Hello,

We sell spares and upgrades for radio-controlled cars, aircraft and small robots through our own web shop. We need a standard-size digital position servo with metal gears and expect to sell 20,000 a year.

At 7.4 V it should stall at 2.08 N m and turn at 706 degrees a second (0.085 s for 60 degrees). Travel is 90 degrees each way. It must hold a quarter of its stall torque for as long as asked, from -20 to +60 °C. Free play at the output should stay under 1.5 degrees. The supply is 6.0 to 8.4 V and gives short peaks of 7 A. Cars run in dust, but we won't sell it as waterproof.

It has to drop into existing mounts: a 41 x 20.7 mm cut-out and four 4.5 mm holes on 48.7 x 10 mm. The shaft is on the centre line, 10.05 mm from the middle of the holes. Horns need the 25-tooth, 5.9 mm spline, 4 mm of it clear of the case, and an M3 screw. The plug is the three-way JR pattern. Allow at most 28 mm below the mounting face and 19 mm above it, and 70 g with lead and plug.

Most returns are stripped gears, burnt-out motors after a jam, and leads torn loose in the parcel or by the buyer. So it must survive a jam, take a 20 N pull on the lead, and not wreck itself if driven past its travel. We want to change gears in returned units with a small cross-head screwdriver. Buyers also mix up voltages, so type and voltage must be readable once it is mounted.

Your shop, we understand, does sheet metal, turning, milling, grinding, gear cutting and plastics, with outside suppliers for castings, extrusions, powder metal, rubber, springs, heat treatment, plating, electronics, motors and bearings.

Regards

# The design

**What a stall does to 20 mm of width**

The cut-out sets the body: 40.3 x 20.2 mm leaves 0.7 and 0.5 mm in all. With 1.1 mm walls the inside is 18.0 mm wide, and everything has to live in that.

The load case is the stall. On a 20 mm horn, 2.08 N m is 104 N sideways on the shaft. At 8.4 V, torque and forces rise by 8.4 / 7.4, or 14%. The lasting load is a quarter of the stall, 0.52 N m.

**A motor that leaves room for its first gear**

The motor stands upright at the end away from the output. It is a coreless brushed type, 15 x 21.5 mm, with 16 mN m at stall, 5 A and 22,000 rpm free at 7.4 V. A 17 mm can would give more torque, but in 18 mm it must stand within 0.5 mm of the centre line. The first wheel, at the same angle beside its pinion, would then reach 9.5 mm from that line, and the wall is at 9.0. The 15 mm can stands 1.3 mm off centre and leaves that wheel about 0.3 mm.

**174 to 1 in four meshes**

An output speed of 706 degrees a second is 118 rpm. Through 174:1 the motor turns at 20,500 rpm, 7% below its free speed, so drag may take about 1.1 mN m. At stall, 16 mN m x 174 is 2.78 N m, so the train must pass 75%, or 93% a mesh.

A worm would save gears, but at 45% efficiency it gives only 1.25 N m. Three spur meshes need 5.6:1 each. With a ten-tooth pinion of module 0.4, the last wheel would be 22 mm across in an 18 mm room. So there are four meshes, 8:29, 10:36, 9:30 and 10:40, the first two of module 0.3 and the others of 0.4. The output gear is 16.5 mm over its teeth.

The wheels overlap in plan and lie at least 0.5 mm apart in height. Each compound gear can sink 0.05 mm and rise 0.2 mm, so 0.25 mm always remains.

**Teeth that survive a jam**

The last mesh carries 2.08 / 0.008 = 260 N, so both members are case-hardening steel. The third wheel carries about 93 N. Over 2.85 mm of face and module 0.4 that is 82 MPa, and a tooth factor near 3.8 makes it 310 MPa. Phosphor bronze with 430 MPa yield holds this, and 350 MPa at 8.4 V. A stall at 8.4 V and -20 °C would make it 415, too near, so the controller must hold the current to 5.7 A. The second wheel is of the same bronze. The first sees only 13 N and is brass.

The bronze flanks are the compromise. I estimate about 1,240 MPa of contact stress at stall, where bronze starts to give at about 720, so they bed in. Hardened wheels would avoid that, but then thin discs with 0.06 mm of backlash must stay true through hardening. Unless repeated stalls keep the play under 1.5 degrees, the third wheel must be of hardened steel all the same.

Wheels and pinions are turned and hobbed. Each steel pinion has its teeth turned down to a stub, pressed into a broached hole of the same tooth form, so torque doesn't rest on friction. The compound gears spin on bought hardened pins. The main pin sees about 277 N from the last mesh. Supported at its ends, it bends at some 600 MPa at 2 mm across; at 1.5 mm it would be 1,420. The two lighter gears use 1.5 mm pins.

**Holding the output shaft**

Plain bushes would cost torque. With tooth and horn forces together they carry up to some 420 N, and 420 x 0.15 x 3 mm is 0.19 N m, nearly a tenth of the stall. Two 6 x 10 x 2.5 ball bearings stand 10.2 mm apart instead. The lower one sits inside the gear, round a boss of the deck. Stacked under the gear it would add 2.5 mm and could lift the shaft tip to 19.1 mm above the mounting face.

The tooth force puts 277 x 9.2 / 10.2 = 250 N on that boss, so it stands on a bridge running from lip to lip of the deck. I estimate 65 to 80 MPa at its root with the horn's force added.

**Stopping past the end of travel**

A lug on the output gear meets two buttresses in the top cover at 95 degrees. The force is 2.08 / 0.0061 = 340 N. A pressed pin would be simpler, but only 2.3 mm of metal lies between bearing recess and tooth roots. A 1.5 mm pin loaded 2.65 mm above the gear would see 2,700 MPa. The lug is 3 mm wide and one with the gear. The buttresses bear an estimated 80 to 90 MPa. At 8.4 V that is up to 102, and 91 in the bridge; moist PA6-GF30 breaks near 110, and lower when hot, so both need more section.

The potentiometer hangs under the deck on the output axis. It covers 220 degrees, more than the 190 between stops. Its split blade is 0.08 mm wider than the gear's slot, so it follows without play.

**A metal waist for the heat**

Holding a quarter of the torque takes 1.25 A. With 7.4 / 5 = 1.48 ohm, the motor makes 2.3 W. A 1.1 mm nylon wall round the 14.5 mm of can inside the case would add about 12 K and spread nothing. The middle case is therefore aluminium 6063-T6, with the can bonded in a round cradle. One constant section suits extrusion: sawn, faced, milled for cradle and lead, and anodised. Its screw ports are open slots, as closed 2.3 mm holes would need slender mandrels in the die.

Deck, top cover and bottom cover carry bosses, lips and posts. At 20,000 a year they are moulded in PA6-GF30 with 0.6 degrees of draft on the deep walls. Moulded gear seats scatter, so they are held to 0.12 mm of position, and the wheel teeth are thinned by 0.03 to 0.06 mm. Two seats at their limits could take 2 x 0.12 x tan 25° = 0.11 mm, so the moulds must be tuned until every mesh runs free. Turned brass bushes line both seats of the main pin and the upper seats of the small ones.

**Lead, board and label**

The board lies in the bottom cover beside the motor, trapped between ledges and the case's ribs with 0.1 mm of room. Three 1.2 mm wires leave through a rubber boot, which the case screws squeeze by 0.4 mm. Two wires run to the motor and three to the potentiometer, these with a loop of slack so that the board swings out. None crosses a moving joint. A printed film lies in a recess on top, where it stays visible. It gives the type and, on a line of its own, "6.0-8.4 V", in black with figures 2 mm high. The voltage takes about 12 mm of the film's 15.4. The print isn't in the model yet.

The controller is to cut a blocked drive to a quarter after 0.5 s, and to reduce it from 70 °C and stop it at 85 °C by a thermistor. In a reversal it is to short the motor first, which takes nothing from the supply, and to build up the opposite drive only as the potentiometer shows the speed falling: half drive at half speed, full drive at a standstill.

**Building and reopening it**

The deck, with large bush and potentiometer, goes on the case. The motor enters from below; its 3.2 mm pinion passes the 4.04 mm nose hole. Then come pins, output gear, first, third and second gears, upper bearing and top cover. Boot, board and bottom cover follow, then four 2 x 28 screws from below, the label, and last the bought JR plug with its three crimped contacts.

For a gear change, the same four screws free the top and the gears lift out. They also free the bottom cover, which must be held. The motor is bonded, so a burnt one costs the case too.

**Check against the brief**

- Mount, spline and plug: met, with 4.5 mm holes on 48.7 x 10, the shaft 10.05 from their middle, 25 teeth on 5.9 with 4.0 clear, M3 and the JR pattern. The boot stands out 5.6 mm, so the servo tips in lead end first, and in a thick plate the boot must bend.
- Height: met, 24.6 mm of 28 below the mounting face and 16.6 of 19 above. Mass: met, 62 g of 70.
- Travel: met by the gears, with 95 degrees each way to the stops; the firmware has yet to hold it to 90.
- Stall torque and speed: to be tested. They hold if the train passes 75% and drag stays under 1.1 mN m. The lower bearing is a weak spot: this size is usually rated at some 220 N static, and it can see 300 N, or 340 at 8.4 V, so stalls may dent its races. It must give way to one rated above 340 N.
- Supply: to be tested; the firmware isn't written. A stall at 8.4 V draws 5.7 A, but a plain reversal at full speed would draw nearly twice that. With the opposite drive built up only as the speed falls, the motor never draws more than at a stall. At -20 °C its copper has some 16% less resistance, 1.25 ohm in all, so that is 8.4 / 1.25 = 6.7 A, only 4% under the 7 A allowed, and the same current limit is needed here.
- Play: to be tested. The teeth give 0.42 degrees; with pins and bearing seats I estimate 1.0, and 1.3 at worst.
- Lasting quarter torque: missed at +60 °C. I expect the case to warm by 30 to 60 K, so it lasts in room air at best. The drive is cut back from 70 °C, which leaves 10 K and so 0.25 x √(10 / 60), a tenth of the stall torque. A question to the buyer: is that enough at +60 °C? Running at -20 °C is to be tested.
- Jam: to be tested; the firmware isn't written. The rotor's blow when a moving horn is blocked must be worked out too, and the wheels strengthened to suit.
- Driven past travel: the stops are sized for a stall, though not a hot one, and are to be strengthened and tested. A full-speed runaway after a failed potentiometer would probably crack them, so that case is missed. The board must also sense the voltage that the turning motor generates, so that the controller can brake it as soon as the potentiometer's signal drops out, or stands still while the motor turns; the buttresses must be sized and tested for the speed left by then.
- Lead pull of 20 N: to be tested.
- Dust: a lip round the top seam, three short lips at each lower seam, the boot and grease round the shaft, no gaskets; to be tested.
- Gear change by screwdriver: met, except for the motor pinion, which is glued to its shaft. For that one we supply case, motor, pinion, board, potentiometer and lead as one wired spare, at far more than a gear's price. How often the nylon threads can be reused is to be tested.
- Readable label: its place on top stays in view, save where the horn passes over it; whether its 2 mm figures read well enough is to be tested.
- Yearly volume: the moulds, extrusion and hobbing suit 20,000. Cost: not costed.

**A runaway can still crack the stops**

The model below has neither the runaway braking nor buttresses sized for it. Release waits for both, a stronger lower bearing and bridge, the firmware for travel, current limit, jams and reversals, the sum for the rotor's blow, the label's print, the tests above and the buyer's answer on heat.

design.py (build123d, millimetres) builds the pieces and their assembly, and ends with product, the parts list, where each made piece names the folder of its shop programs. Its other words: bodies: what moves as one, the first standing still; joins: how the copies of a body hold; joints: a tree, each at 0 in the pose drawn; couples: gears, screws, belts and cables; cables: drawn only; order: each copy with the way it comes from, and how far; show: about six seconds of the product at work; yearly: how many are made in a year; spec: the ratings, loads, sizes and flows of such a product; drives: what moves each axis; tolerances: datums, sizes and fits that matter, by piece. Part 1 of 2:

FILE: design.py
"""DC-a standard-size digital servo with metal gears."""
import math

from build123d import *


# Case. The four shells share the servo's origin, the middle of its base.
LENGTH, WIDTH, HEIGHT = 40.3, 20.2, 37.2
CORNER_R, WALL, DRAFT = 1.0, 1.1, 0.6
SLOPE = math.tan(math.radians(DRAFT))
INNER_X, INNER_Y = LENGTH / 2 - WALL, WIDTH / 2 - WALL
Z_CASE, Z_DECK, Z_COVER, Z_SHOULDER, Z_PANEL = 5.5, 20.0, 22.0, 32.5, 35.9
LIP_W, LIP_H = 0.85, 0.8  # lips that set the shells to each other
LIP_PLAY, CASE_PLAY = 0.05, 0.15  # a side: deck in top cover, and mouldings in the extrusion
LEAD_IN, ROOT_R, CASE_BEVEL = 0.3, 0.3, 0.2
SCREW_X, SCREW_Y = 17.9, 7.85
SCREWS = [(i * SCREW_X, j * SCREW_Y) for i in (-1, 1) for j in (-1, 1)]
SCREW_D, SCREW_L, SCREW_HOLE_D, SCREW_PILOT_D = 2.0, 28.0, 2.3, 1.7
POST_R, COVER_POST_R = 2.1, 2.0

# Top cover. The tabs take the standard servo mount: four holes on 48.7 x 10, cut-out 41 x 20.7.
Z_TAB, TAB_T, TAB_SPAN, TAB_W, TAB_R = 24.6, 2.1, 54.6, 19.4, 1.5
MOUNT_X, MOUNT_Y, MOUNT_D, MOUNT_SLOT = 48.7, 10.0, 4.5, 2.6
RIB_W, RIB_H, EDGE_R, TAB_EDGE_R, SLOT_CORNER_R = 1.4, 1.8, 0.5, 0.3, 0.4
PANEL_R, PANEL_BEVEL, PANEL_DRAFT, RAMP_FOOT_X, RAMP_TOP_X = 9.4, 0.8, 2.0, -16.6, -13.9
BOSS_D, BOSS_EDGE_R, SHAFT_HOLE_D = 11.9, 0.25, 6.3
LABEL_X0, LABEL_X1, LABEL_W, LABEL_ARC_R, LABEL_T, LABEL_PLAY = -12.1, 8.2, 15.4, 7.1, 0.2, 0.15
Z_ROOF, Z_BEARING_BOSS, SOCKET_BOSS_R, BEARING_BOSS_R = Z_PANEL - 1.3, 32.9, 2.6, 6.2
DOME_X, MAIN_BOSS_R, MAIN_BOSS_OPEN = -15.4, 2.8, 1.3
STOP_R, STOP_TOE_W, STOP_HEEL_W, STOP_CORE_D, STOP_CORE_IN = 5.4, 2.9, 4.6, 1.5, 1.6
ARCH_W, WEB_W = 1.6, 3.8

# Bottom cover
BASE_BEVEL, RECESS_H, RECESS_R, RECESS_WALL = 1.3, 1.9, 2.2, 0.9
BOARD_RIB_XS, BOARD_RIB_W, BOARD_RIB_H = (0.0, 12.6), 1.2, 1.0
SIDE_LIP_X, BOARD_STOP_W, BOARD_STOP_L, BOARD_PLAY = 13.5, 0.7, 2.6, 0.2

# Gear train, 174 to 1 in all: module, pinion teeth, wheel teeth, the pinion's profile shift (the wheel has as much less), pressure angle.
MESH_1 = (0.3, 8, 29, 0.45, 20)
MESH_2 = (0.3, 10, 36, 0.2, 25)
MESH_3 = (0.4, 9, 30, 0.2, 25)
MESH_4 = (0.4, 10, 40, 0.4, 20)
# Backlash comes off the wheels. It leaves room for the moulded seats' scatter, and is least where the horn feels it most.
BACKLASH = {MESH_1: 0.05, MESH_2: 0.06, MESH_3: 0.06, MESH_4: 0.03}
TRAVEL, STOP_ANGLE = 90, 95


def centre_distance(mesh):
    return mesh[0] * (mesh[1] + mesh[2]) / 2


def tip_d(gear):
    module, teeth, shift, _ = gear
    return module * (teeth + 2 + 2 * shift)


def pinion_of(mesh):
    return mesh[0], mesh[1], mesh[3], mesh[4]


def wheel_of(mesh):
    return mesh[0], mesh[2], -mesh[3], mesh[4]


def polar(r, angle, centre=(0, 0)):
    return centre[0] + r * math.cos(math.radians(angle)), centre[1] + r * math.sin(math.radians(angle))


def heading(a, b):
    return math.degrees(math.atan2(b[1] - a[1], b[0] - a[0]))


def apex(a, to_a, b, to_b):
    """The point left of the line from a to b that has these distances from both."""
    span = math.dist(a, b)
    return polar(to_a, heading(a, b) + math.degrees(math.acos((to_a**2 + span**2 - to_b**2) / (2 * to_a * span))), a)


OUTPUT_AT = (LENGTH / 2 - WIDTH / 2, 0)
MOTOR_AT = (-10.35, 1.3)
GEAR_1_BEARING, GEAR_3_BEARING = 280, 193  # degrees from +x, about the motor and about the output
GEAR_1_AT = polar(centre_distance(MESH_1), GEAR_1_BEARING, MOTOR_AT)
GEAR_3_AT = polar(centre_distance(MESH_4), GEAR_3_BEARING, OUTPUT_AT)
GEAR_2_AT = apex(GEAR_1_AT, centre_distance(MESH_2), GEAR_3_AT, centre_distance(MESH_3))

# Output gear. The spline is the 25-tooth servo standard, 5.9 across, with an M3 horn screw.
Z_OUTPUT, OUTPUT_T, NECK_D, Z_UPPER_BEARING, Z_SPLINE, Z_TOP = 23.0, 4.5, 6.8, 33.2, 37.1, 41.2
SPLINE_D, SPLINE_ROOT_D, SPLINE_TEETH, SPLINE_NECK_D, SPLINE_CHAMFER = 5.9, 5.3, 25, 5.1, 0.35
HORN_THREAD_D, HORN_THREAD_L, HORN_DRILL_D, HORN_DRILL_L, HORN_SINK_D = 3.0, 6.0, 2.5, 10.5, 3.4
BEARING_BORE, BEARING_D, BEARING_W, BEARING_RELIEF_D, BEARING_RELIEF_H = 6.0, 10.0, 2.5, 8.8, 0.25  # MR106
JOURNAL_PLAY, RECESS_PRESS = 0.008, 0.01  # g6, so that the upper bearing slips on by hand; N6 round the lower one
KEY_W, KEY_L, KEY_H = 1.6, 4.6, 2.4
LUG_R, LUG_W, LUG_H, LUG_BEARING = 7.2, 3.0, 4.8, GEAR_3_BEARING - 180  # the stop lug takes 340 N at stall

# Compound gears. Each pinion's teeth are turned down to a stub that keys into its wheel.
# A gear can sink by REST_GAP and rise by END_PLAY; wheels that overlap lie WHEEL_GAP apart, and so keep 0.25 at the least.
REST_GAP, END_PLAY, WHEEL_GAP = 0.05, 0.2, 0.5
PIN_D, PIN_L, PIN_3_D, PIN_3_L = 1.5, 10.0, 2.0, 14.0
PINION_BORE, PINION_3_BORE = 1.53, 2.03  # sized soft: the shop grinds no bore under 3
STUB_1_D, STUB_2_D, STUB_3_D, STUB_PRESS, STUB_MOUTH = 3.1, 3.7, 4.2, 0.04, 0.1
Z_WHEEL_1, WHEEL_1_T, HUB_D, HUB_H, HUB_R = 26.2, 1.2, 5.6, 4.6, 0.7
WHEEL_2_T, WHEEL_3_T, DISH_2_D, DISH_3_D, DISH_H = 1.75, 2.85, 8.6, 9.8, 0.25
Z_PINION_2, Z_PINION_3, Z_GEAR_TOP = 27.8, 22.9, 33.2
Z_WHEEL_3 = Z_OUTPUT + OUTPUT_T + WHEEL_GAP
Z_WHEEL_2 = Z_WHEEL_3 + WHEEL_3_T + WHEEL_GAP
Z_MOTOR_PINION, MOTOR_PINION_D, MOTOR_PINION_H = 26.0, 3.2, 1.8
MOTOR_PINION_PLAY = 0.02  # it slips onto the shaft's flat, with retaining compound

# Bushes. They stand proud of their bosses, and their ends are the gears' thrust faces
BUSH_D, BUSH_PRESS, BUSH_BEVEL, BUSH_PROUD = 3.5, 0.04, 0.15, 0.1
SMALL_BUSH_L, LARGE_BUSH_L = 1.5, 2.0
SMALL_BUSH_BORE = 1.55  # room for the mouldings' scatter: the deck places the small pins, and these bushes back them under load
LONG_BUSH_BORE = 2.02  # the cover slips over the main pin
LARGE_BUSH_BORE = PIN_3_D  # H7: the m6 pin stands in it without play
Z_LARGE_BUSH, Z_SMALL_BUSH, Z_LONG_BUSH = Z_PINION_3 - REST_GAP - LARGE_BUSH_L, Z_GEAR_TOP + END_PLAY, Z_WHEEL_3 + WHEEL_3_T + END_PLAY
Z_SOCKET_FLOOR = Z_SMALL_BUSH + SMALL_BUSH_L
LONG_BUSH_L = Z_SOCKET_FLOOR - Z_LONG_BUSH

# Deck
DECK_T, Z_PLATFORM, PLATFORM_T, PLATFORM_R, PIN_BOSS_R = 1.5, 25.9, 1.3, 8.45, 1.7
PLATFORM_END_X, PLATFORM_END_W = -18.85, 7.2
WINDOW_R, WINDOW_ANGLES = 6.6, (56, 156)  # the platform gives way to the cover's wall and corner
Z_BRIDGE, BRIDGE_W, BRIDGE_ARM_W, PIN_PRESS = 22.7, 9.4, 6.6, 0.015  # the bridge under the output carries 250 N at stall
PIN_3_END_ROOM, WELL_D, WELL_WALL = 0.8, 2.3, 0.85  # the main pin stands in a well, so that the longest ISO 8734 pin clears the cover
Z_MAIN_PIN = Z_SOCKET_FLOOR - PIN_3_END_ROOM - PIN_3_L

# Motor
MOTOR_D, MOTOR_L, MOTOR_PLAY, NOSE_D, NOSE_H, MOTOR_SHAFT_D, MOTOR_FLAT = 15.0, 21.5, 0.1, 4.0, 1.1, 1.0, 0.4
Z_MOTOR_FACE = Z_PLATFORM - PLATFORM_T
Z_MOTOR = Z_MOTOR_FACE - MOTOR_L
MOTOR_TAGS = [(3.2, -4.5), (3.2, 4.5)]
CRADLE_OPEN, PORT_GAP, PROFILE_R = 4.2, 1.3, 0.25

# Potentiometer
POT_W, POT_H, POT_COLLAR_D, POT_COLLAR_H, POT_SHAFT_D = 9.8, 5.0, 4.6, 1.2, 3.0
POT_EAR_Y, POT_EAR_R, POT_EAR_T, POT_PITCH, POT_TAG_X, POT_TAG_L = 6.8, 1.7, 1.0, 2.5, -4.2, 2.0
POT_SCREW_D, POT_SCREW_L, POT_PILOT_D = 1.7, 6.0, 1.4
BLADE_L, BLADE_SLIT, BLADE_SPRING = 6.5, 0.6, 0.08  # the split blade is this much wider than its slot: each half presses with 4 N
POT_WIRE_LOOP = 4.0  # slack, so that the board swings out of the case
Z_POT = Z_DECK - POT_H

# Control board
BOARD_X0, BOARD_X1, BOARD_Y, BOARD_T = -2.0, 17.5, 8.75, 1.0
BOARD_STEPS = ((13.2, 7.7), (15.5, 5.4))  # corners that clear the lips and the screw posts
BOARD_CUT = 1.5
Z_BOARD = Z_CASE - 0.1 - BOARD_T
LEAD_PADS = [(15.2, -1.8), (15.2, 0.0), (15.2, 1.8)]  # ground, plus, signal
MOTOR_PADS = [(0.4, -4.2), (0.4, 4.6)]
POT_PADS, POT_PAD_HOLE = [(-0.2, -1.7), (-0.2, 0.0), (-0.2, 1.7)], 0.6  # ground, wiper, 3.3 V

# Lead, boot and plug. The plug is the JR servo pattern: three ways at 2.54 for 0.64 square pins.
WIRE_D, MOTOR_WIRE_D, POT_WIRE_D = 1.2, 1.0, 0.7
Z_LEAD = Z_BOARD + BOARD_T + WIRE_D / 2
NOTCH_W, NOTCH_H, BOOT_SQUEEZE = 5.4, 3.0, 0.4  # the case screws squeeze the boot onto the lead
BOOT_W, BOOT_H, BOOT_L, BOOT_TIP_W, BOOT_TIP_H, BOOT_FLANGE_T = 6.8, 4.4, 5.6, 5.2, 2.8, 1.0
PLUG_L, PLUG_W, PLUG_T, PLUG_PITCH, CONTACT_W, CONTACT_L = 13.0, 7.9, 2.7, 2.54, 1.6, 11.0
PLUG_AT, PLUG_ANGLE = (91.2, 11.2), -27
LATCH_X0, LATCH_X1, LATCH_W = 5.6, 7.4, 1.4
# The lead's middle wire: x, y, z, its heading, and how far the flat lead is rolled about it.
LEAD_PATH = [(26, 0, Z_LEAD, 0, 0), (36, -1, 5.4, -4, 8), (48, -1.2, 3.7, 2, 12), (59, 1.4, 2.4, 14, 5), (69, 3.1, 2, 2, 15),
             (79, 1.8, 2, -16, 42), (91, -2.2, 2, -8, 85), (103, 0.9, 2, 40, 90), (108.9, 9.5, 2, 80, 90), (105, 17.6, 2, 143, 90),
             (92, 25.1, 2, 152, 90), (79, 31.7, 2, 153, 90), (67, 37, 2, 178, 90), (59.4, 29, 2, 265, 80), (65, 19.7, 2, 332, 80),
             (76, 16.5, 1.8, 344, 45), (84, 14.3, 1.4, 339, 5)]


def turned(points):
    """A half section in the XZ plane, from (radius, height) points."""
    with BuildSketch(Plane.XZ) as section:
        Polygon(*points, align=None)
    return section.sketch


def socket(at, d, mouth, floor):
    """A round seat from the height of its mouth, where it has a lead-in, to that of its floor."""
    r, lead = d / 2, math.copysign(LEAD_IN, floor - mouth)
    with BuildPart() as seat:
        revolve(Pos(at) * turned([(0, mouth), (r + LEAD_IN, mouth), (r, mouth + lead), (r, floor), (0, floor)]), Axis(at, (0, 0, 1)))
    return seat.part


def teeth_outline(gear, thinned=0.0, tip=None):
    """An involute spur gear with a tooth on +x; tip cuts the teeth down to that diameter."""
    module, teeth, shift, pressure_angle = gear
    pitch_r, alpha = module * teeth / 2, math.radians(pressure_angle)
    base_r, root_r = pitch_r * math.cos(alpha), pitch_r - module * (1.25 - shift)
    tip_r = (tip or tip_d(gear)) / 2
    thickness = module * (math.pi / 2 + 2 * shift * math.tan(alpha)) - thinned

    def half_angle(r):
        roll = math.acos(min(base_r / r, 1))
        return math.degrees(thickness / (2 * pitch_r) + math.tan(alpha) - alpha - math.tan(roll) + roll)

    foot_r = max(base_r, root_r)
    flank = (foot_r, foot_r + 0.4 * (tip_r - foot_r), tip_r)
    step = 360 / teeth
    with BuildSketch() as outline:
        with BuildLine():
            for k in range(teeth):
                a = k * step
                ThreePointArc(*[polar(r, a - half_angle(r)) for r in flank])
                ThreePointArc(*[polar(tip_r, a + side * half_angle(tip_r)) for side in (-1, 0, 1)])
                ThreePointArc(*[polar(r, a + half_angle(r)) for r in flank[::-1]])
                if foot_r > root_r:
                    for side in (-1, 1):
                        Line(*[polar(r, a + side * half_angle(foot_r)) for r in (root_r, foot_r)])
                ThreePointArc(polar(root_r, a + half_angle(root_r)), polar(root_r, a + step / 2), polar(root_r, a + step - half_angle(root_r)))
        make_face()
    return outline.sketch


def corner_blocks(r, z=0.0):
    """A block round each case screw, r from it on the inner sides, that runs out past the corner."""
    reach = 4
    with BuildSketch(Plane.XY.offset(z)) as blocks:
        with GridLocations(2 * (SCREW_X + reach - r), 2 * (SCREW_Y + reach - r), 2, 2):
            RectangleRounded(2 * reach, 2 * reach, r)
    return blocks.sketch


def room_outline(post_r, z, inset=0.0):
    """The inside of a shell at height z, between its four screw posts."""
    r = post_r + inset
    with BuildSketch(Plane.XY.offset(z)) as room:
        Rectangle(2 * SCREW_X, 2 * SCREW_Y)
        with Locations(*SCREWS):
            Circle(r, mode=Mode.SUBTRACT)
        RectangleRounded(2 * (INNER_X - inset), 2 * (SCREW_Y - r), 0.4)
        RectangleRounded(2 * (SCREW_X - r), 2 * (INNER_Y - inset), 0.4)
    return room.sketch


def locating_lips(z):
    """Three lips that enter the middle case: one between the screw ports at the motor end, two against those at the lead end."""
    side_l = SCREW_X - POST_R - CASE_PLAY - SIDE_LIP_X
    with BuildSketch(Plane.XY.offset(z)) as lips:
        with Locations((-INNER_X + CASE_PLAY + LIP_W / 2, 0)):
            RectangleRounded(LIP_W, 2 * (SCREW_Y - POST_R - CASE_PLAY), 0.4)
        with Locations((SIDE_LIP_X + side_l / 2, 0)), GridLocations(0, 2 * (INNER_Y - CASE_PLAY) - LIP_W, 1, 2):
            RectangleRounded(side_l, LIP_W, 0.4)
    return lips.sketch


def label_outline(more=0.0):
    with BuildSketch() as label:
        with Locations(((LABEL_X0 + LABEL_X1) / 2, 0)):
            Rectangle(LABEL_X1 - LABEL_X0 + 2 * more, LABEL_W + 2 * more)
        with Locations(OUTPUT_AT):
            Circle(LABEL_ARC_R - more, mode=Mode.SUBTRACT)
        fillet(label.vertices(), 0.3 + more)
    return label.sketch


def raised_panel(inset, z0, z1, bevel=0.0):
    """The panel on the top cover, round about the output and with a ramp at the motor end."""
    r = PANEL_R - inset
    slope = (RAMP_TOP_X - RAMP_FOOT_X) / (Z_PANEL - Z_SHOULDER)
    ramp_x = lambda z: RAMP_FOOT_X + slope * (z - Z_SHOULDER) + inset * math.hypot(1, slope)
    with BuildPart() as panel:
        with BuildSketch(Plane.XY.offset(z0)):
            SlotCenterToCenter(2 * OUTPUT_AT[0], 2 * r)
            with Locations((-INNER_X / 2, 0)):
                Rectangle(INNER_X + 2, 2 * r)
        extrude(amount=z1 - z0, taper=PANEL_DRAFT)
        if bevel:
            chamfer(panel.edges().group_by(Axis.Z)[-1], bevel)
        split(bisect_by=Plane((ramp_x(z0), 0, z0), z_dir=(1, 0, -slope)))
    return panel.part


def top_cover_skin():
    """The top cover's outside, still solid."""
    end, blend_x, rib_tip = LENGTH / 2 - 0.2, LENGTH / 2 + EDGE_R - 0.05, TAB_SPAN / 2 - EDGE_R
    tab_top = Z_TAB + TAB_T
    with BuildPart() as tabs:
        with BuildSketch(Plane.XY.offset(Z_TAB)) as plate:
            RectangleRounded(TAB_SPAN, TAB_W, TAB_R)
            with GridLocations(MOUNT_X, MOUNT_Y, 2, 2):
                Circle(MOUNT_D / 2, mode=Mode.SUBTRACT)
            with GridLocations(TAB_SPAN, MOUNT_Y, 2, 2):
                Rectangle(TAB_SPAN - MOUNT_X, MOUNT_SLOT, mode=Mode.SUBTRACT)
            fillet(plate.vertices().filter_by(lambda v: abs(v.X) > MOUNT_X / 2 and abs(abs(v.Y) - MOUNT_Y / 2) < MOUNT_D / 2), SLOT_CORNER_R)
        extrude(amount=TAB_T)
        fillet(tabs.edges().group_by(Axis.Z)[-1], TAB_EDGE_R)
    with BuildPart() as skin:
        with BuildSketch(Plane.XY.offset(Z_TAB)) as outline:
            RectangleRounded(LENGTH, WIDTH, CORNER_R)
        extrude(amount=Z_SHOULDER - Z_TAB, taper=DRAFT)
        fillet(skin.edges().group_by(Axis.Z)[-1], EDGE_R)
        extrude(outline.sketch, amount=Z_COVER - Z_TAB)
        # mounting tabs, their root blends and wedge ribs
        add(tabs.part)
        with BuildSketch(Plane.XZ), Locations((0, tab_top + EDGE_R)):
            Rectangle(2 * blend_x, EDGE_R, align=(Align.CENTER, Align.MAX))
            with GridLocations(2 * blend_x, 0, 2, 1):
                Circle(EDGE_R, mode=Mode.SUBTRACT)
        extrude(amount=WIDTH / 2 - CORNER_R - 0.1, both=True)
        with BuildSketch(Plane.XZ):
            Polygon((-rib_tip, tab_top), (rib_tip, tab_top), (end, tab_top + RIB_H), (-end, tab_top + RIB_H), align=None)
        extrude(amount=RIB_W / 2, both=True)
        # raised panel, shaft boss and label recess
        add(raised_panel(0, Z_SHOULDER, Z_PANEL, PANEL_BEVEL))
        with BuildSketch(Plane.XY.offset(Z_PANEL)), Locations(OUTPUT_AT):
            Circle(BOSS_D / 2)
        extrude(amount=HEIGHT - Z_PANEL)
        rims = skin.edges().filter_by(GeomType.CIRCLE).filter_by(lambda e: abs(e.radius - BOSS_D / 2) < 1e-6)
        fillet(rims, BOSS_EDGE_R)
        extrude(Pos(0, 0, Z_PANEL) * label_outline(LABEL_PLAY), amount=-LABEL_T, mode=Mode.SUBTRACT)
    return skin.part


def buttress(side):
    """Its face lies on the lug at the stop angle. It starts outside the upper bearing's way, and a core pin by the wall keeps that from sinking."""
    face = LUG_BEARING + side * STOP_ANGLE
    flank = polar(LUG_W / 2, face + side * 90, OUTPUT_AT)
    toe = polar(math.sqrt(STOP_R**2 - (LUG_W / 2) ** 2), face, flank)
    wall_y = side * INNER_Y
    heel_x = toe[0] + (wall_y - toe[1]) / math.tan(math.radians(face))
    corners = [toe, (heel_x, wall_y), (heel_x - STOP_HEEL_W, wall_y), polar(STOP_TOE_W, face + side * 105, toe)]
    with BuildPart() as stop:
        with BuildSketch(Plane.XY.offset(Z_WHEEL_3)):
            Polygon(*corners[::side], align=None)
        extrude(amount=Z_ROOF - Z_WHEEL_3, dir=(0, 0, 1), taper=-DRAFT)
        with BuildSketch(Plane.XY.offset(Z_WHEEL_3)), Locations(polar(-STOP_CORE_IN, face, (heel_x - STOP_HEEL_W / 2, wall_y))):
            Circle(STOP_CORE_D / 2)
        extrude(amount=Z_ROOF - ROOT_R - Z_WHEEL_3, taper=DRAFT, mode=Mode.SUBTRACT)
    return stop.part


def make_top_cover():
    z_posts, z_ceiling = Z_COVER + LIP_H + 0.05, Z_SHOULDER - WALL
    z_seat, z_bosses, z_main_boss = Z_UPPER_BEARING + BEARING_W + END_PLAY, Z_SMALL_BUSH + BUSH_PROUD, Z_LONG_BUSH + LEAD_IN
    with BuildPart() as room:
        loft([room_outline(COVER_POST_R, z_posts), room_outline(COVER_POST_R, z_ceiling, (z_ceiling - z_posts) * SLOPE)], ruled=True)
        fillet(room.edges().group_by(Axis.Z)[-1], ROOT_R)
    with BuildPart() as dome:
        add(raised_panel(WALL, z_ceiling, Z_ROOF))
        # it ends short of the screw posts, so that the core draws past them
        split(bisect_by=Plane.YZ.offset(DOME_X))
        fillet(dome.edges().group_by(Axis.Z)[-1], ROOT_R)
    with BuildPart() as cover:
        add(top_cover_skin())
        # gear room, with a screw post in each corner
        with BuildSketch(Plane.XY.offset(Z_COVER)):
            RectangleRounded(2 * INNER_X, 2 * INNER_Y, 0.5)
        extrude(amount=z_posts - Z_COVER, mode=Mode.SUBTRACT)
        add([room.part, dome.part], mode=Mode.SUBTRACT)
        with BuildSketch(Plane.XY.offset(z_posts)), Locations(*SCREWS):
            Circle(SCREW_PILOT_D / 2)
        extrude(amount=z_ceiling - z_posts, taper=DRAFT, mode=Mode.SUBTRACT)
        # bosses for the pins and the upper bearing
        with BuildSketch(Plane.XY.offset(z_bosses)):
            with Locations(GEAR_1_AT, GEAR_2_AT):
                Circle(SOCKET_BOSS_R)
            with Locations(GEAR_3_AT):
                Circle(MAIN_BOSS_R)
        extrude(amount=Z_ROOF - z_bosses)
        with BuildSketch(Plane.XY.offset(Z_BEARING_BOSS)), Locations(OUTPUT_AT):
            Circle(BEARING_BOSS_R)
        extrude(amount=Z_ROOF - Z_BEARING_BOSS)
        # an arch over wheel 3 ties the two stops to each other and to the main pin's boss
        with BuildSketch(Plane.XY.offset(z_main_boss)):
            with Locations(OUTPUT_AT):
                Circle(STOP_R + ARCH_W)
                Rectangle(centre_distance(MESH_4) - 1, WEB_W, rotation=GEAR_3_BEARING, align=(Align.MIN, Align.CENTER))
                Circle(STOP_R + 0.1, mode=Mode.SUBTRACT)
            with Locations(polar(LUG_W, GEAR_3_BEARING, OUTPUT_AT)):
                Rectangle(LENGTH, LENGTH, rotation=GEAR_3_BEARING, align=(Align.MAX, Align.CENTER), mode=Mode.SUBTRACT)
        extrude(amount=Z_ROOF - z_main_boss, taper=-DRAFT)
        # the main pin's boss runs on down to wheel 3, open where wheel 2 passes
        to_gear_2 = heading(GEAR_3_AT, GEAR_2_AT)
        with BuildSketch(Plane.XY.offset(z_main_boss)):
            with Locations(GEAR_3_AT):
                Circle(MAIN_BOSS_R)
            with Locations(polar(MAIN_BOSS_OPEN, to_gear_2, GEAR_3_AT)):
                Rectangle(MAIN_BOSS_R, 2 * MAIN_BOSS_R, rotation=to_gear_2, align=(Align.MIN, Align.CENTER), mode=Mode.SUBTRACT)
        extrude(amount=z_bosses - z_main_boss)
        for at, mouth in ((GEAR_1_AT, z_bosses), (GEAR_2_AT, z_bosses), (GEAR_3_AT, z_main_boss)):
            add(socket(at, BUSH_D, mouth, Z_SOCKET_FLOOR), mode=Mode.SUBTRACT)
        # buttresses that the stop lug meets
        add([buttress(side) for side in (-1, 1)])
        # bearing pocket and shaft hole
        r = BEARING_D / 2
        pocket = turned([(0, Z_BEARING_BOSS), (r + LEAD_IN, Z_BEARING_BOSS), (r, Z_BEARING_BOSS + LEAD_IN), (r, z_seat), (BEARING_RELIEF_D / 2, z_seat),
                         (BEARING_RELIEF_D / 2, z_seat + BEARING_RELIEF_H), (SHAFT_HOLE_D / 2, z_seat + BEARING_RELIEF_H), (SHAFT_HOLE_D / 2, HEIGHT), (0, HEIGHT)])
        revolve(Pos(OUTPUT_AT) * pocket, Axis(OUTPUT_AT, (0, 0, 1)), mode=Mode.SUBTRACT)
    return cover.part


def make_label():
    with BuildPart() as label:
        extrude(label_outline(), amount=LABEL_T)
    return label.part


def deck_hollows():
    """What opens on the deck's underside: the motor's pocket and nose hole, the potentiometer's seat and its screw holes."""
    with BuildPart() as hollows:
        with BuildSketch(Plane.XY.offset(Z_MOTOR_FACE)), Locations(MOTOR_AT):
            Circle(MOTOR_D / 2 + MOTOR_PLAY)
        extrude(amount=Z_DECK - Z_MOTOR_FACE, taper=-DRAFT)
        fillet(hollows.edges().group_by(Axis.Z)[-1], ROOT_R)
        add(socket(MOTOR_AT, NOSE_D + 0.04, Z_MOTOR_FACE, Z_PLATFORM))
        add(socket(OUTPUT_AT, POT_COLLAR_D + 0.1, Z_DECK, Z_DECK + POT_COLLAR_H + 0.2))
        with BuildSketch(Plane.XY.offset(Z_POT + POT_EAR_T)), Locations(OUTPUT_AT), GridLocations(0, 2 * POT_EAR_Y, 1, 2):
            Circle(POT_PILOT_D / 2)
        extrude(amount=POT_SCREW_L - POT_EAR_T + 0.6)
    return hollows.part


def make_gear_deck():
    z_floor, z_lip = Z_DECK + DECK_T, Z_COVER + LIP_H
    lip_x, lip_y, hole_r = INNER_X - LIP_PLAY, INNER_Y - LIP_PLAY, SCREW_HOLE_D / 2 - 0.05
    with BuildPart() as deck:
        with BuildSketch(Plane.XY.offset(Z_DECK)):
            RectangleRounded(LENGTH, WIDTH, CORNER_R)
        extrude(amount=Z_COVER - Z_DECK)
        # lip for the top cover, with a pad at each screw, round a sunken floor
        with BuildSketch(Plane.XY.offset(Z_COVER)):
            RectangleRounded(2 * lip_x, 2 * lip_y, 0.6)
        extrude(amount=LIP_H)
        chamfer(deck.edges().group_by(Axis.Z)[-1], 0.2)
        with BuildSketch(Plane.XY.offset(z_floor)):
            Rectangle(2 * (lip_x - LIP_W), 2 * (lip_y - LIP_W))
            add(corner_blocks(POST_R), mode=Mode.SUBTRACT)
        extrude(amount=z_lip - z_floor, mode=Mode.SUBTRACT)
        fillet(deck.edges().filter_by_position(Axis.Z, z_floor, z_floor), ROOT_R)
        # platform over the motor, square toward the end wall
        with BuildSketch(Plane.XY.offset(Z_PLATFORM)), Locations(MOTOR_AT):
            Circle(PLATFORM_R)
        extrude(amount=z_floor - Z_PLATFORM, taper=-DRAFT)
        with BuildSketch(Plane.XY.offset(Z_PLATFORM)), Locations((PLATFORM_END_X, 0)):
            RectangleRounded(PLATFORM_R, PLATFORM_END_W, EDGE_R, align=(Align.MIN, Align.CENTER))
        extrude(amount=z_floor - Z_PLATFORM, taper=-DRAFT)
        first, last = WINDOW_ANGLES
        middle = (first + last) / 2
        with BuildSketch(Plane.XY.offset(Z_COVER)):
            with BuildLine():
                ThreePointArc(*[polar(WINDOW_R, a, MOTOR_AT) for a in (first, middle, last)])
                ThreePointArc(*[polar(PLATFORM_R + 0.2, a, MOTOR_AT) for a in (first, middle, last)])
                for a in WINDOW_ANGLES:
                    Line(polar(WINDOW_R, a, MOTOR_AT), polar(PLATFORM_R + 0.2, a, MOTOR_AT))
            make_face()
        extrude(amount=Z_PLATFORM - Z_COVER, dir=(0, 0, 1), taper=-DRAFT, mode=Mode.SUBTRACT)
        # bosses under gears 1 and 2; the taller one is bevelled, to clear wheel 3
        for at, z in ((GEAR_1_AT, Z_WHEEL_1), (GEAR_2_AT, Z_PINION_2)):
            with BuildSketch(Plane.XY.offset(Z_PLATFORM)), Locations(at):
                Circle(PIN_BOSS_R)
            extrude(amount=z - REST_GAP - Z_PLATFORM)
        chamfer(deck.edges().group_by(Axis.Z)[-1], LEAD_IN)
        # a bridge from lip to lip under the output, with an arm round the main pin's socket to the platform
        with BuildSketch(Plane.XY.offset(z_floor)):
            with Locations(OUTPUT_AT):
                Rectangle(BRIDGE_W, 2 * lip_y - LIP_W)
            with Locations((0, GEAR_3_AT[1])):
                Rectangle(2 * OUTPUT_AT[0], BRIDGE_ARM_W)
        extrude(amount=Z_BRIDGE - z_floor)
        # boss for the lower bearing, blended into the bridge
        r, shoulder, z_end = BEARING_BORE / 2, NECK_D / 2 + 0.1, Z_OUTPUT + BEARING_W
        boss = turned([(0, Z_BRIDGE), (shoulder, Z_BRIDGE), (shoulder, Z_OUTPUT), (r, Z_OUTPUT), (r, z_end - LEAD_IN), (r - LEAD_IN, z_end), (0, z_end)])
        revolve(Pos(OUTPUT_AT) * boss, Axis(OUTPUT_AT, (0, 0, 1)))
        fillet(deck.edges().filter_by(GeomType.CIRCLE).filter_by(lambda e: abs(e.radius - shoulder) < 1e-6).sort_by(Axis.Z)[0], BOSS_EDGE_R)
        # underside: lips, the floor of the main pin's well and the potentiometer's posts
        extrude(locating_lips(Z_DECK), amount=-LIP_H, taper=5)
        with BuildSketch(Plane.XY.offset(Z_MAIN_PIN - WELL_WALL)), Locations(GEAR_3_AT):
            Circle(WELL_D / 2 + WELL_WALL)
        extrude(amount=Z_DECK - Z_MAIN_PIN + WELL_WALL, taper=-DRAFT)
        with BuildSketch(Plane.XY.offset(Z_POT + POT_EAR_T)), Locations(OUTPUT_AT), GridLocations(0, 2 * POT_EAR_Y, 1, 2):
            Circle(POT_EAR_R)
        extrude(amount=POT_H - POT_EAR_T, taper=-DRAFT)
        add(deck_hollows(), mode=Mode.SUBTRACT)
        # the lip passes inside each screw, as no wall would fill outside it
        extrude(corner_blocks(hole_r, Z_COVER), amount=LIP_H, mode=Mode.SUBTRACT)
        # holes
        with BuildSketch(Plane.XY.offset(Z_DECK)):
            with Locations(*SCREWS):
                Circle(hole_r)
            with Locations(OUTPUT_AT):
                Circle(POT_SHAFT_D / 2 + 0.2)
        extrude(amount=Z_PINION_2 - Z_DECK, mode=Mode.SUBTRACT)
        for at, z in ((GEAR_1_AT, Z_WHEEL_1), (GEAR_2_AT, Z_PINION_2)):
            add(socket(at, PIN_D - PIN_PRESS, z - REST_GAP, Z_MOTOR_FACE), mode=Mode.SUBTRACT)
        add(socket(GEAR_3_AT, BUSH_D, Z_BRIDGE, Z_LARGE_BUSH), mode=Mode.SUBTRACT)
        with Locations((*GEAR_3_AT, Z_LARGE_BUSH)):
            Hole(WELL_D / 2, Z_LARGE_BUSH - Z_MAIN_PIN)
    return deck.part


def case_profile(stock=0.0):
    """A length of the middle case's extrusion, with stock in the motor's cradle. Its inside is."""
    bore_r = MOTOR_D / 2 + MOTOR_PLAY
    with BuildSketch() as cradle:
        with Locations(MOTOR_AT):
            Circle(bore_r + WALL - 0.1)
        split(bisect_by=Plane.YZ.offset(MOTOR_AT[0] - CRADLE_OPEN))
        with Locations((MOTOR_AT[0], -INNER_Y + 1)):
            Rectangle(2.0, 3.0)
        with Locations((MOTOR_AT[0], INNER_Y - 0.5)):
            Rectangle(CRADLE_OPEN, 2.0, align=(Align.MAX, Align.CENTER))
    with BuildPart() as profile:
        with BuildSketch(Plane.XY.offset(Z_CASE)):
            RectangleRounded(LENGTH, WIDTH, CORNER_R)
            add(room_outline(POST_R, 0), mode=Mode.SUBTRACT)
            add(cradle.sketch)
            # ribs that hold the board down
            with Locations(*[(x, side * INNER_Y) for x in BOARD_RIB_XS for side in (-1, 1)]):
                SlotOverall(2 * BOARD_RIB_H, BOARD_RIB_W, rotation=90)
            with Locations(MOTOR_AT):
                Circle(bore_r - stock, mode=Mode.SUBTRACT)
            # open screw ports
            for (x, y), inward in zip(SCREWS, (45, -45, 135, -135)):
                with Locations((x, y)):
                    Circle(SCREW_HOLE_D / 2, mode=Mode.SUBTRACT)
                    Rectangle(POST_R + 0.1, PORT_GAP, rotation=inward, align=(Align.MIN, Align.CENTER), mode=Mode.SUBTRACT)
        extrude(amount=Z_DECK - Z_CASE)
        walls = profile.faces()

        def is_sharp(edge):
            a, b = (f.normal_at(edge.center()) for f in walls if edge in f.edges())
            return a.dot(b) < 0.99

        fillet([e for e in profile.edges().filter_by(Axis.Z) if is_sharp(e)], PROFILE_R)
    return profile.part


def lead_notch():
    with BuildSketch(Plane.YZ.offset(INNER_X - 0.5)) as notch, Locations((0, Z_LEAD)):
        Rectangle(NOTCH_W, NOTCH_H)
    return notch.sketch


def make_middle_case():
    with BuildPart() as case:
        add(case_profile())
        ends = case.faces().filter_by(Plane.XY)
        chamfer([edge for end in ends for edge in end.outer_wire().edges()], CASE_BEVEL)
        extrude(lead_notch(), amount=WALL + 1, mode=Mode.SUBTRACT)
    return case.part


def bottom_cover_skin():
    """The bottom cover's outside, still solid: bevelled below, with a recess at each corner for a screw head."""
    with BuildPart() as skin:
        with BuildSketch(Plane.XY.offset(Z_CASE)):
            RectangleRounded(LENGTH, WIDTH, CORNER_R)
        extrude(amount=RECESS_H - Z_CASE, taper=DRAFT)
        with BuildSketch(Plane.XY.offset(RECESS_H)):
            Rectangle(LENGTH - 0.2, WIDTH - 0.2)
        with BuildSketch():
            Rectangle(LENGTH - 2 * BASE_BEVEL, WIDTH - 2 * BASE_BEVEL)
        loft()
        extrude(corner_blocks(RECESS_R), amount=RECESS_H, mode=Mode.SUBTRACT)
    return skin.part


def make_bottom_cover():
    inset = WALL + CASE_PLAY
    with BuildPart() as room:
        loft([room_outline(POST_R, Z_CASE), room_outline(POST_R, WALL, (Z_CASE - WALL) * SLOPE)], ruled=True)
        extrude(corner_blocks(RECESS_R + RECESS_WALL), amount=RECESS_H + RECESS_WALL, mode=Mode.SUBTRACT)
        for plane, half in ((Plane.XZ, INNER_X), (Plane.YZ, INNER_Y)):
            with BuildSketch(plane), Locations((0, WALL)), GridLocations(2 * half, 0, 2, 1):
                RegularPolygon(0.7, 4)
            extrude(amount=LENGTH / 2, both=True, mode=Mode.SUBTRACT)
    with BuildPart() as cover:
        add(bottom_cover_skin())
        add(room.part, mode=Mode.SUBTRACT)
        # lips, each on a pad from the floor, and ledges under the board
        extrude(locating_lips(Z_CASE), amount=LIP_H, taper=5)
        with BuildSketch(Plane.XY.offset(Z_CASE)):
            with Locations((-INNER_X, 0)):
                Rectangle(2 * (inset + LIP_W - WALL), 2 * (SCREW_Y - POST_R) + 0.4)
            with Locations((SIDE_LIP_X, 0)), GridLocations(0, 2 * INNER_Y, 1, 2):
                Rectangle(3.0, 2 * (inset + LIP_W - WALL), align=(Align.MIN, Align.CENTER))
            Rectangle(2 * INNER_X + 0.2, 2 * INNER_Y + 0.2, mode=Mode.INTERSECT)
        extrude(amount=WALL - Z_CASE, taper=-DRAFT)
        with BuildSketch(Plane.XY.offset(Z_BOARD)), Locations(*[(x, side * (INNER_Y - 0.4)) for x in BOARD_RIB_XS for side in (-1, 1)]):
            Rectangle(BOARD_RIB_W - 0.2, 1.0)
        extrude(amount=WALL - Z_BOARD, taper=-DRAFT)
        # stops that keep the board off the motor
        with BuildSketch(Plane.XY.offset(Z_BOARD + BOARD_T)), Locations((BOARD_X0 - BOARD_PLAY - BOARD_STOP_W / 2, 0)), GridLocations(0, 2 * INNER_Y - BOARD_STOP_L, 1, 2):
            Rectangle(BOARD_STOP_W, BOARD_STOP_L + 0.1)
        extrude(amount=WALL - Z_BOARD - BOARD_T, taper=-DRAFT)
        extrude(corner_blocks(RECESS_R), amount=RECESS_H, mode=Mode.SUBTRACT)
        with BuildSketch(), Locations(*SCREWS):
            Circle(SCREW_HOLE_D / 2 - 0.05)
        extrude(amount=Z_CASE, mode=Mode.SUBTRACT)
        extrude(lead_notch(), amount=WALL + 1, mode=Mode.SUBTRACT)
    return cover.part


def boot_passage(more=0.0):
    """The passage for the flat lead, which the boot grips."""
    with BuildPart() as passage:
        with BuildSketch(Plane.YZ.offset(-WALL - BOOT_FLANGE_T - more)):
            SlotOverall(3 * WIRE_D, WIRE_D)
        extrude(amount=WALL + BOOT_FLANGE_T + BOOT_L + 2 * more)
    return passage.part


def make_lead_boot():
    """Its origin lies on the lead, in the case's end face."""
    with BuildPart() as boot:
        with BuildSketch(Plane.YZ):
            RectangleRounded(BOOT_W, BOOT_H, 1.3)
        with BuildSketch(Plane.YZ.offset(BOOT_L)):
            RectangleRounded(BOOT_TIP_W, BOOT_TIP_H, 1.3)
        loft()
        # neck and inner flange
        with BuildSketch(Plane.YZ):
            Rectangle(NOTCH_W, NOTCH_H + BOOT_SQUEEZE)
        extrude(amount=-WALL)
        with BuildSketch(Plane.YZ.offset(-WALL)):
            RectangleRounded(BOOT_W, BOOT_H, 1.3)
        extrude(amount=-BOOT_FLANGE_T)
        add(boot_passage(), mode=Mode.SUBTRACT)
    return boot.part


def spline_points():
    """Straight serrations, with a land on each tip and in each root."""
    step = 360 / SPLINE_TEETH
    tooth = ((SPLINE_ROOT_D, -0.42), (SPLINE_D, -0.11), (SPLINE_D, 0.11), (SPLINE_ROOT_D, 0.42))
    return [polar(d / 2, (k + part) * step) for k in range(SPLINE_TEETH) for d, part in tooth]


def shaft_profile(stock=0.0):
    """The output shaft from the gear up to the spline, as (radius, height), with stock on the journal."""
    r, seat, spline = (BEARING_BORE - JOURNAL_PLAY) / 2 + stock, Z_UPPER_BEARING - Z_OUTPUT, Z_SPLINE - Z_OUTPUT
    end = seat + BEARING_W
    return [(NECK_D / 2, OUTPUT_T), (NECK_D / 2 - (seat - OUTPUT_T) * SLOPE, seat), (r, seat), (r, end), (SPLINE_NECK_D / 2, end + 0.7), (SPLINE_D / 2 + 0.05, spline)]


def stop_lug():
    with BuildPart() as lug:
        with BuildSketch(Plane.XY.offset(OUTPUT_T)):
            Rectangle(LUG_R, LUG_W, rotation=LUG_BEARING, align=(Align.MIN, Align.CENTER))
            Circle(LUG_R, mode=Mode.INTERSECT)
        extrude(amount=LUG_H, taper=DRAFT)
    return lug.part


def blade_slot():
    """The slot for the potentiometer's blade, with its lead-in, in the roof of the bearing's recess."""
    with BuildPart() as slot:
        with BuildSketch(Plane.XY.offset(BEARING_W + BEARING_RELIEF_H)):
            SlotOverall(KEY_L + 2 * LEAD_IN, KEY_W + 2 * LEAD_IN)
        extrude(amount=LEAD_IN, taper=45)
        with BuildSketch(Plane.XY.offset(BEARING_W + BEARING_RELIEF_H)):
            SlotOverall(KEY_L, KEY_W)
        extrude(amount=KEY_H)
    return slot.part


def make_output_gear():
    top, roof, r = Z_TOP - Z_OUTPUT, BEARING_W + BEARING_RELIEF_H, SPLINE_D / 2
    z_neck = shaft_profile()[-2][1]
    with BuildPart() as gear:
        with BuildSketch(Plane.XY.offset(z_neck)):
            Polygon(*spline_points(), align=None)
        extrude(amount=top - z_neck)
        with BuildSketch():
            Circle(NECK_D)
        extrude(amount=z_neck)
        revolve(turned([(0, OUTPUT_T), *shaft_profile(), (r + 0.05, top - SPLINE_CHAMFER - 0.05), (r - SPLINE_CHAMFER, top), (0, top)]), mode=Mode.INTERSECT)
        extrude(teeth_outline(wheel_of(MESH_4), BACKLASH[MESH_4]), amount=OUTPUT_T)
        add(stop_lug())
        # recess for the lower bearing, and the slot for the potentiometer's blade
        r = (BEARING_D - RECESS_PRESS) / 2
        revolve(turned([(0, 0), (r + LEAD_IN, 0), (r, LEAD_IN), (r, BEARING_W), (BEARING_RELIEF_D / 2, BEARING_W), (BEARING_RELIEF_D / 2, roof), (0, roof)]), mode=Mode.SUBTRACT)
        add(blade_slot(), mode=Mode.SUBTRACT)
        # M3 for the horn screw
        r, bore = HORN_THREAD_D / 2, HORN_DRILL_D / 2
        revolve(turned([(0, top), (HORN_SINK_D / 2, top), (r, top + r - HORN_SINK_D / 2), (r, top - HORN_THREAD_L), (bore, top - HORN_THREAD_L),
                        (bore, top - HORN_DRILL_L), (0, top - HORN_DRILL_L - bore * math.tan(math.radians(20)))]), mode=Mode.SUBTRACT)
    return gear.part


def pinion(mesh, bore, length, stub_d, stub_end, shoulder):
    """A pinion that spins on its pin, with its teeth turned down to stub_d from one end to the shoulder."""
    r, lead = stub_d / 2, math.copysign(LEAD_IN, shoulder - stub_end)
    with BuildPart() as gear:
        extrude(teeth_outline(pinion_of(mesh)), amount=length)
        revolve(turned([(r - LEAD_IN, stub_end), (r, stub_end + lead), (r, shoulder), (stub_d, shoulder), (stub_d, stub_end)]), mode=Mode.SUBTRACT)
        add([socket((0, 0), bore, 0, length / 2), socket((0, 0), bore, length, length / 2)], mode=Mode.SUBTRACT)
    return gear.part


def make_pinion_1():
    return pinion(MESH_2, PINION_BORE, Z_GEAR_TOP - Z_WHEEL_1, STUB_1_D, 0, HUB_H)


def make_pinion_2():
    length = Z_GEAR_TOP - Z_PINION_2
    return pinion(MESH_3, PINION_BORE, length, STUB_2_D, length, Z_WHEEL_2 - Z_PINION_2)


def make_pinion_3():
    length = Z_WHEEL_3 + WHEEL_3_T - Z_PINION_3
    return pinion(MESH_4, PINION_3_BORE, length, STUB_3_D, length, Z_WHEEL_3 - Z_PINION_3)


def countersink(d, z, way):
    """The half section of a 90 degree countersink that is d across at height z."""
    return turned([(0, z), (d / 2, z), (0, z + way * d / 2)])


def keyed_hole(mesh, stub_d):
    """The hole that takes the stub of this mesh's pinion."""
    return teeth_outline(pinion_of(mesh), tip=stub_d - STUB_PRESS)


def make_wheel_1():
    with BuildPart() as wheel:
        extrude(teeth_outline(wheel_of(MESH_1), BACKLASH[MESH_1]), amount=WHEEL_1_T)
        with BuildSketch():
            Circle(HUB_D / 2)
        extrude(amount=HUB_H)
        rims = wheel.edges().filter_by(GeomType.CIRCLE).filter_by(lambda e: abs(e.radius - HUB_D / 2) < 1e-6).sort_by(Axis.Z)
        fillet(rims[0], HUB_R)
        chamfer(wheel.edges().group_by(Axis.Z)[-1], 0.2)
        extrude(keyed_hole(MESH_2, STUB_1_D), amount=HUB_H, mode=Mode.SUBTRACT)
        revolve(countersink(STUB_1_D + STUB_MOUTH, HUB_H, -1), mode=Mode.SUBTRACT)
    return wheel.part


def dished_wheel(mesh, thickness, dish_d, keyed_mesh, stub_d):
    """Its pinion's stub enters from below."""
    with BuildPart() as wheel:
        extrude(teeth_outline(wheel_of(mesh), BACKLASH[mesh]), amount=thickness)
        revolve(turned([(0, thickness), (dish_d / 2, thickness), (dish_d / 2 - DISH_H, thickness - DISH_H), (0, thickness - DISH_H)]), mode=Mode.SUBTRACT)
        extrude(keyed_hole(keyed_mesh, stub_d), amount=thickness, mode=Mode.SUBTRACT)
        revolve(countersink(stub_d + STUB_MOUTH, 0, 1), mode=Mode.SUBTRACT)
    return wheel.part


def make_wheel_2():
    return dished_wheel(MESH_2, WHEEL_2_T, DISH_2_D, MESH_3, STUB_2_D)


def make_wheel_3():
    return dished_wheel(MESH_3, WHEEL_3_T, DISH_3_D, MESH_4, STUB_3_D)


def motor_seat(play=0.0):
    """The motor shaft's section at its flat."""
    with BuildSketch() as seat:
        Circle((MOTOR_SHAFT_D + play) / 2)
        split(bisect_by=Plane.YZ.offset(MOTOR_FLAT + play / 2), keep=Keep.BOTTOM)
    return seat.sketch


def make_motor_pinion():
    with BuildPart() as gear:
        extrude(teeth_outline(pinion_of(MESH_1), tip=MOTOR_PINION_D), amount=MOTOR_PINION_H)
        extrude(motor_seat(MOTOR_PINION_PLAY), amount=MOTOR_PINION_H, mode=Mode.SUBTRACT)
        revolve(countersink(MOTOR_SHAFT_D + 2 * LEAD_IN, 0, 1), mode=Mode.SUBTRACT)
    return gear.part


def bush(bore, length):
    """It is the same either way up."""
    # The knurl that bites into the nylon is drawn smooth
    r = (BUSH_D + BUSH_PRESS) / 2
    with BuildPart() as ring:
        with BuildSketch():
            Circle(r)
            Circle(bore / 2, mode=Mode.SUBTRACT)
        extrude(amount=length)
        chamfer(ring.edges().filter_by(GeomType.CIRCLE).filter_by(lambda e: e.radius > r - 0.01), BUSH_BEVEL)
        chamfer(ring.edges().filter_by(GeomType.CIRCLE).filter_by(lambda e: e.radius < bore / 2 + 0.01), LEAD_IN)
    return ring.part


def make_small_bush():
    return bush(SMALL_BUSH_BORE, SMALL_BUSH_L)


def make_large_bush():
    return bush(LARGE_BUSH_BORE, LARGE_BUSH_L)


def make_long_bush():
    return bush(LONG_BUSH_BORE, LONG_BUSH_L)


def board_outline():
    (x1, y1), (x2, y2) = BOARD_STEPS
    half = [(BOARD_X0, BOARD_Y - BOARD_CUT), (BOARD_X0 + BOARD_CUT / 2, BOARD_Y), (x1, BOARD_Y), (x1, y1), (x2, y1), (x2, y2), (BOARD_X1, y2)]
    with BuildSketch() as outline:
        Polygon(*[(x, -y) for x, y in half], *half[::-1], align=None)
        fillet(outline.vertices(), 0.5)
    return outline.sketch


def make_control_board():
    with BuildPart() as board:
        extrude(board_outline(), amount=BOARD_T)
        with Locations(*POT_PADS):
            Hole(POT_PAD_HOLE / 2)
    return board.part


# Bought parts
def make_motor():
    """Can, magnet and brush cap; the origin is the middle of the front face."""
    r, bore = MOTOR_D / 2, MOTOR_SHAFT_D / 2 + 0.02
    with BuildPart() as motor:
        revolve(turned([(bore, NOSE_H), (NOSE_D / 2 - 0.2, NOSE_H), (NOSE_D / 2, NOSE_H - 0.2), (NOSE_D / 2, 0), (r - 0.4, 0), (r, -0.4), (r, -MOTOR_L), (0, -MOTOR_L),
                        (0, -19.5), (r - 1, -19.5), (r - 1, -1.2), (r - 2.2, -1.2), (r - 2.2, -16.5), (bore, -16.5)]))
        with BuildSketch(Plane.XY.offset(-MOTOR_L)), Locations(*MOTOR_TAGS):
            Rectangle(2.0, 1.4)
        extrude(amount=-0.2)
    return motor.part


def make_motor_rotor():
    """Shaft and coreless winding. The pinion stops on the end of the shaft's flat."""
    r, step = MOTOR_D / 2, Z_MOTOR_PINION + LEAD_IN - Z_MOTOR_FACE
    with BuildPart() as rotor:
        revolve(turned([(0, step), (MOTOR_SHAFT_D / 2, step), (MOTOR_SHAFT_D / 2, -17), (r - 1.95, -17), (r - 1.95, -2), (r - 1.25, -2), (r - 1.25, -18.2),
                        (1, -18.2), (1, -19.3), (0, -19.3)]))
        extrude(Pos(0, 0, step) * motor_seat(), amount=MOTOR_PINION_H - LEAD_IN)
        chamfer(rotor.edges().group_by(Axis.Z)[-1], 0.08)
    return rotor.part

def make_potentiometer():
    with BuildPart() as pot:
        with BuildSketch():
            RectangleRounded(POT_W, POT_W, 0.8)
        extrude(amount=POT_H - 0.1)
        with BuildSketch():
            SlotCenterToCenter(2 * POT_EAR_Y, 2 * POT_EAR_R, rotation=90)
            with GridLocations(0, 2 * POT_EAR_Y, 1, 2):
                Circle(POT_SCREW_D / 2 + 0.15, mode=Mode.SUBTRACT)
        extrude(amount=POT_EAR_T)
        with BuildSketch():
            Circle(POT_COLLAR_D / 2)
        extrude(amount=POT_H + POT_COLLAR_H)
        with BuildSketch(), Locations((POT_TAG_X, 0)), GridLocations(0, POT_PITCH, 1, 3):
            Rectangle(0.3, 1.0)
        extrude(amount=-POT_TAG_L)
        with Locations((0, 0, POT_H + POT_COLLAR_H)):
            Hole(POT_SHAFT_D / 2 + 0.02, POT_H)
    return pot.part


def make_potentiometer_shaft():
    """Its split blade is drawn as it stands free; the output gear's slot springs the halves together, and so drives it without play."""
    foot, tip = POT_COLLAR_H + 0.05, Z_OUTPUT + BEARING_W + KEY_H - Z_POT
    with BuildPart() as shaft:
        with BuildSketch(Plane.XY.offset(foot)):
            Circle(POT_SHAFT_D / 2)
        extrude(amount=tip - foot)
        with BuildSketch(Plane.XY.offset(tip)), GridLocations(0, KEY_W + BLADE_SPRING + 1, 1, 2):
            Rectangle(POT_SHAFT_D, 1)
        extrude(amount=-BLADE_L, mode=Mode.SUBTRACT)
        chamfer(shaft.edges().group_by(Axis.Z)[-1], LEAD_IN)
        with BuildSketch(Plane.XY.offset(tip)):
            Rectangle(POT_SHAFT_D + 1, BLADE_SLIT)
        extrude(amount=-BLADE_L, mode=Mode.SUBTRACT)
    return shaft.part


def make_bearing_inner_ring():
    r = BEARING_BORE / 2
    with BuildPart() as ring:
        revolve(turned([(r + 0.1, 0), (r + 0.55, 0), (r + 0.55, BEARING_W), (r + 0.1, BEARING_W), (r, BEARING_W - 0.1), (r, 0.1)]))
    return ring.part


def make_bearing_outer_ring():
    r, inner, w = BEARING_D / 2, BEARING_BORE / 2 + 0.58, BEARING_W
    with BuildPart() as ring:
        revolve(turned([(inner, 0.25), (r - 0.5, 0.25), (r - 0.5, 0), (r - 0.1, 0), (r, 0.1), (r, w - 0.1), (r - 0.1, w), (r - 0.5, w), (r - 0.5, w - 0.25), (inner, w - 0.25)]))
    return ring.part


def dowel(d, length):
    with BuildPart() as pin:
        Cylinder(d / 2, length, align=(Align.CENTER, Align.CENTER, Align.MIN))
        chamfer(pin.edges().filter_by(GeomType.CIRCLE), d / 10)
    return pin.part


def make_gear_pin():
    return dowel(PIN_D, PIN_L)


def make_main_gear_pin():
    return dowel(PIN_3_D, PIN_3_L)


def tapping_screw(d, length):
    head_r, head_h = 0.95 * d, 0.83 * d
    with BuildPart() as screw:
        revolve(turned([(0, -length), (0.1 * d, -length), (d / 2, 0.8 * d - length), (d / 2, 0), (head_r, 0), (head_r, 0.55 * head_h), (0.68 * head_r, head_h), (0, head_h)]))
        for angle in (0, 90):
            with BuildSketch(Plane.XY.offset(head_h)):
                Rectangle(d, 0.22 * d, rotation=angle)
            extrude(amount=-0.45 * d, taper=5, mode=Mode.SUBTRACT)
    return screw.part


def make_case_screw():
    return tapping_screw(SCREW_D, SCREW_L)


def make_potentiometer_screw():
    return tapping_screw(POT_SCREW_D, POT_SCREW_L)


def make_plug_housing():
    """Its origin is the middle of the face where the wires enter."""
    along = (Align.MIN, Align.CENTER, Align.CENTER)
    with BuildPart() as plug:
        Box(PLUG_L, PLUG_W, PLUG_T, align=along)
        chamfer(plug.edges().filter_by(Axis.X).group_by(Axis.Z)[0], 0.5)
        with Locations((0, 0, 0.25)):
            Box(3.0, PLUG_W + 0.8, PLUG_T - 0.5, align=along)
        with GridLocations(0, PLUG_PITCH, 1, 3):
            Box(CONTACT_L + 1, CONTACT_W + 0.1, CONTACT_W + 0.1, align=along, mode=Mode.SUBTRACT)
            Box(PLUG_L, 0.9, 0.9, align=along, mode=Mode.SUBTRACT)
        # latch fingers, and the windows in which the contacts show
        with BuildSketch(Plane.XY.offset(PLUG_T / 2)), GridLocations(0, PLUG_PITCH, 1, 3):
            with Locations(((LATCH_X0 + LATCH_X1) / 2, 0)):
                Rectangle(LATCH_X1 - LATCH_X0, CONTACT_W + 0.1)
            with Locations((LATCH_X0 - 1.4, 0)), GridLocations(0, LATCH_W + 0.1, 1, 2):
                Rectangle(3.0, 0.2)
        extrude(amount=-0.6, mode=Mode.SUBTRACT)
    return plug.part


def make_plug_contact():
    along = (Align.MIN, Align.CENTER, Align.CENTER)
    with BuildPart() as contact:
        with Locations((1, 0, 0)):
            Box(CONTACT_L, CONTACT_W, CONTACT_W, align=along)
        with Locations((LATCH_X0 + 0.05, 0, CONTACT_W / 2)):
            Box(LATCH_X1 - LATCH_X0 - 0.1, LATCH_W, 0.8, align=along)
        with Locations((CONTACT_L - 4.5, 0, 0)):
            Box(6.0, 0.64, 0.64, align=along, mode=Mode.SUBTRACT)
        with BuildSketch(Plane.YZ):
            Circle(WIRE_D / 2)
        extrude(amount=3.0, mode=Mode.SUBTRACT)
    return contact.part


def meshed(wheel_at, wheel_angle, mesh, pinion_at):
    """The angle at which this mesh's pinion sits in its wheel."""
    line = heading(wheel_at, pinion_at)
    return line + 180 - (180 - mesh[2] * (line - wheel_angle)) / mesh[1]


GEAR_3_ANGLE = meshed(OUTPUT_AT, 0, MESH_4, GEAR_3_AT)
GEAR_2_ANGLE = meshed(GEAR_3_AT, GEAR_3_ANGLE, MESH_3, GEAR_2_AT)
GEAR_1_ANGLE = meshed(GEAR_2_AT, GEAR_2_ANGLE, MESH_2, GEAR_1_AT)
MOTOR_ANGLE = meshed(GEAR_1_AT, GEAR_1_ANGLE, MESH_1, MOTOR_AT)
PLUG_PLACE = Location((*PLUG_AT, PLUG_T / 2), PLUG_ANGLE)


def lead_wire(way):
    """One wire of the lead, from its pad to its contact: way -1 is ground, 0 plus, 1 signal."""
    pad = LEAD_PADS[way + 1]
    points = [[(pad[0] - 1, pad[1], Z_LEAD), (1, 0, 0)], [(INNER_X - BOOT_FLANGE_T, way * WIRE_D, Z_LEAD), (1, 0, 0)]]
    for x, y, z, towards, roll in LEAD_PATH:
        across, up = polar(way * WIRE_D, -roll)
        points.append([(*polar(across, towards + 90, (x, y)), z + up), (*polar(1, towards), 0)])
    for depth in (0, 2.5):
        points.append([tuple((PLUG_PLACE * Pos(depth, way * PLUG_PITCH, 0)).position), (*polar(1, PLUG_ANGLE), 0)])
    return [["case", list(at), list(along)] for at, along in points]


def motor_wire(k):
    tag, pad = MOTOR_TAGS[k], MOTOR_PADS[k]
    return [["case", [MOTOR_AT[0] + tag[0] - 0.5, MOTOR_AT[1] + tag[1], Z_MOTOR - 0.2 - MOTOR_WIRE_D / 2], [1, 0, 0]],
            ["case", [MOTOR_AT[0] + tag[0] + 1.5, MOTOR_AT[1] + tag[1], Z_MOTOR - 0.2 - MOTOR_WIRE_D / 2], [1, 0, 0]],
            ["case", [pad[0] + 0.5, pad[1], Z_BOARD - MOTOR_WIRE_D / 2], [1, 0, 0]]]
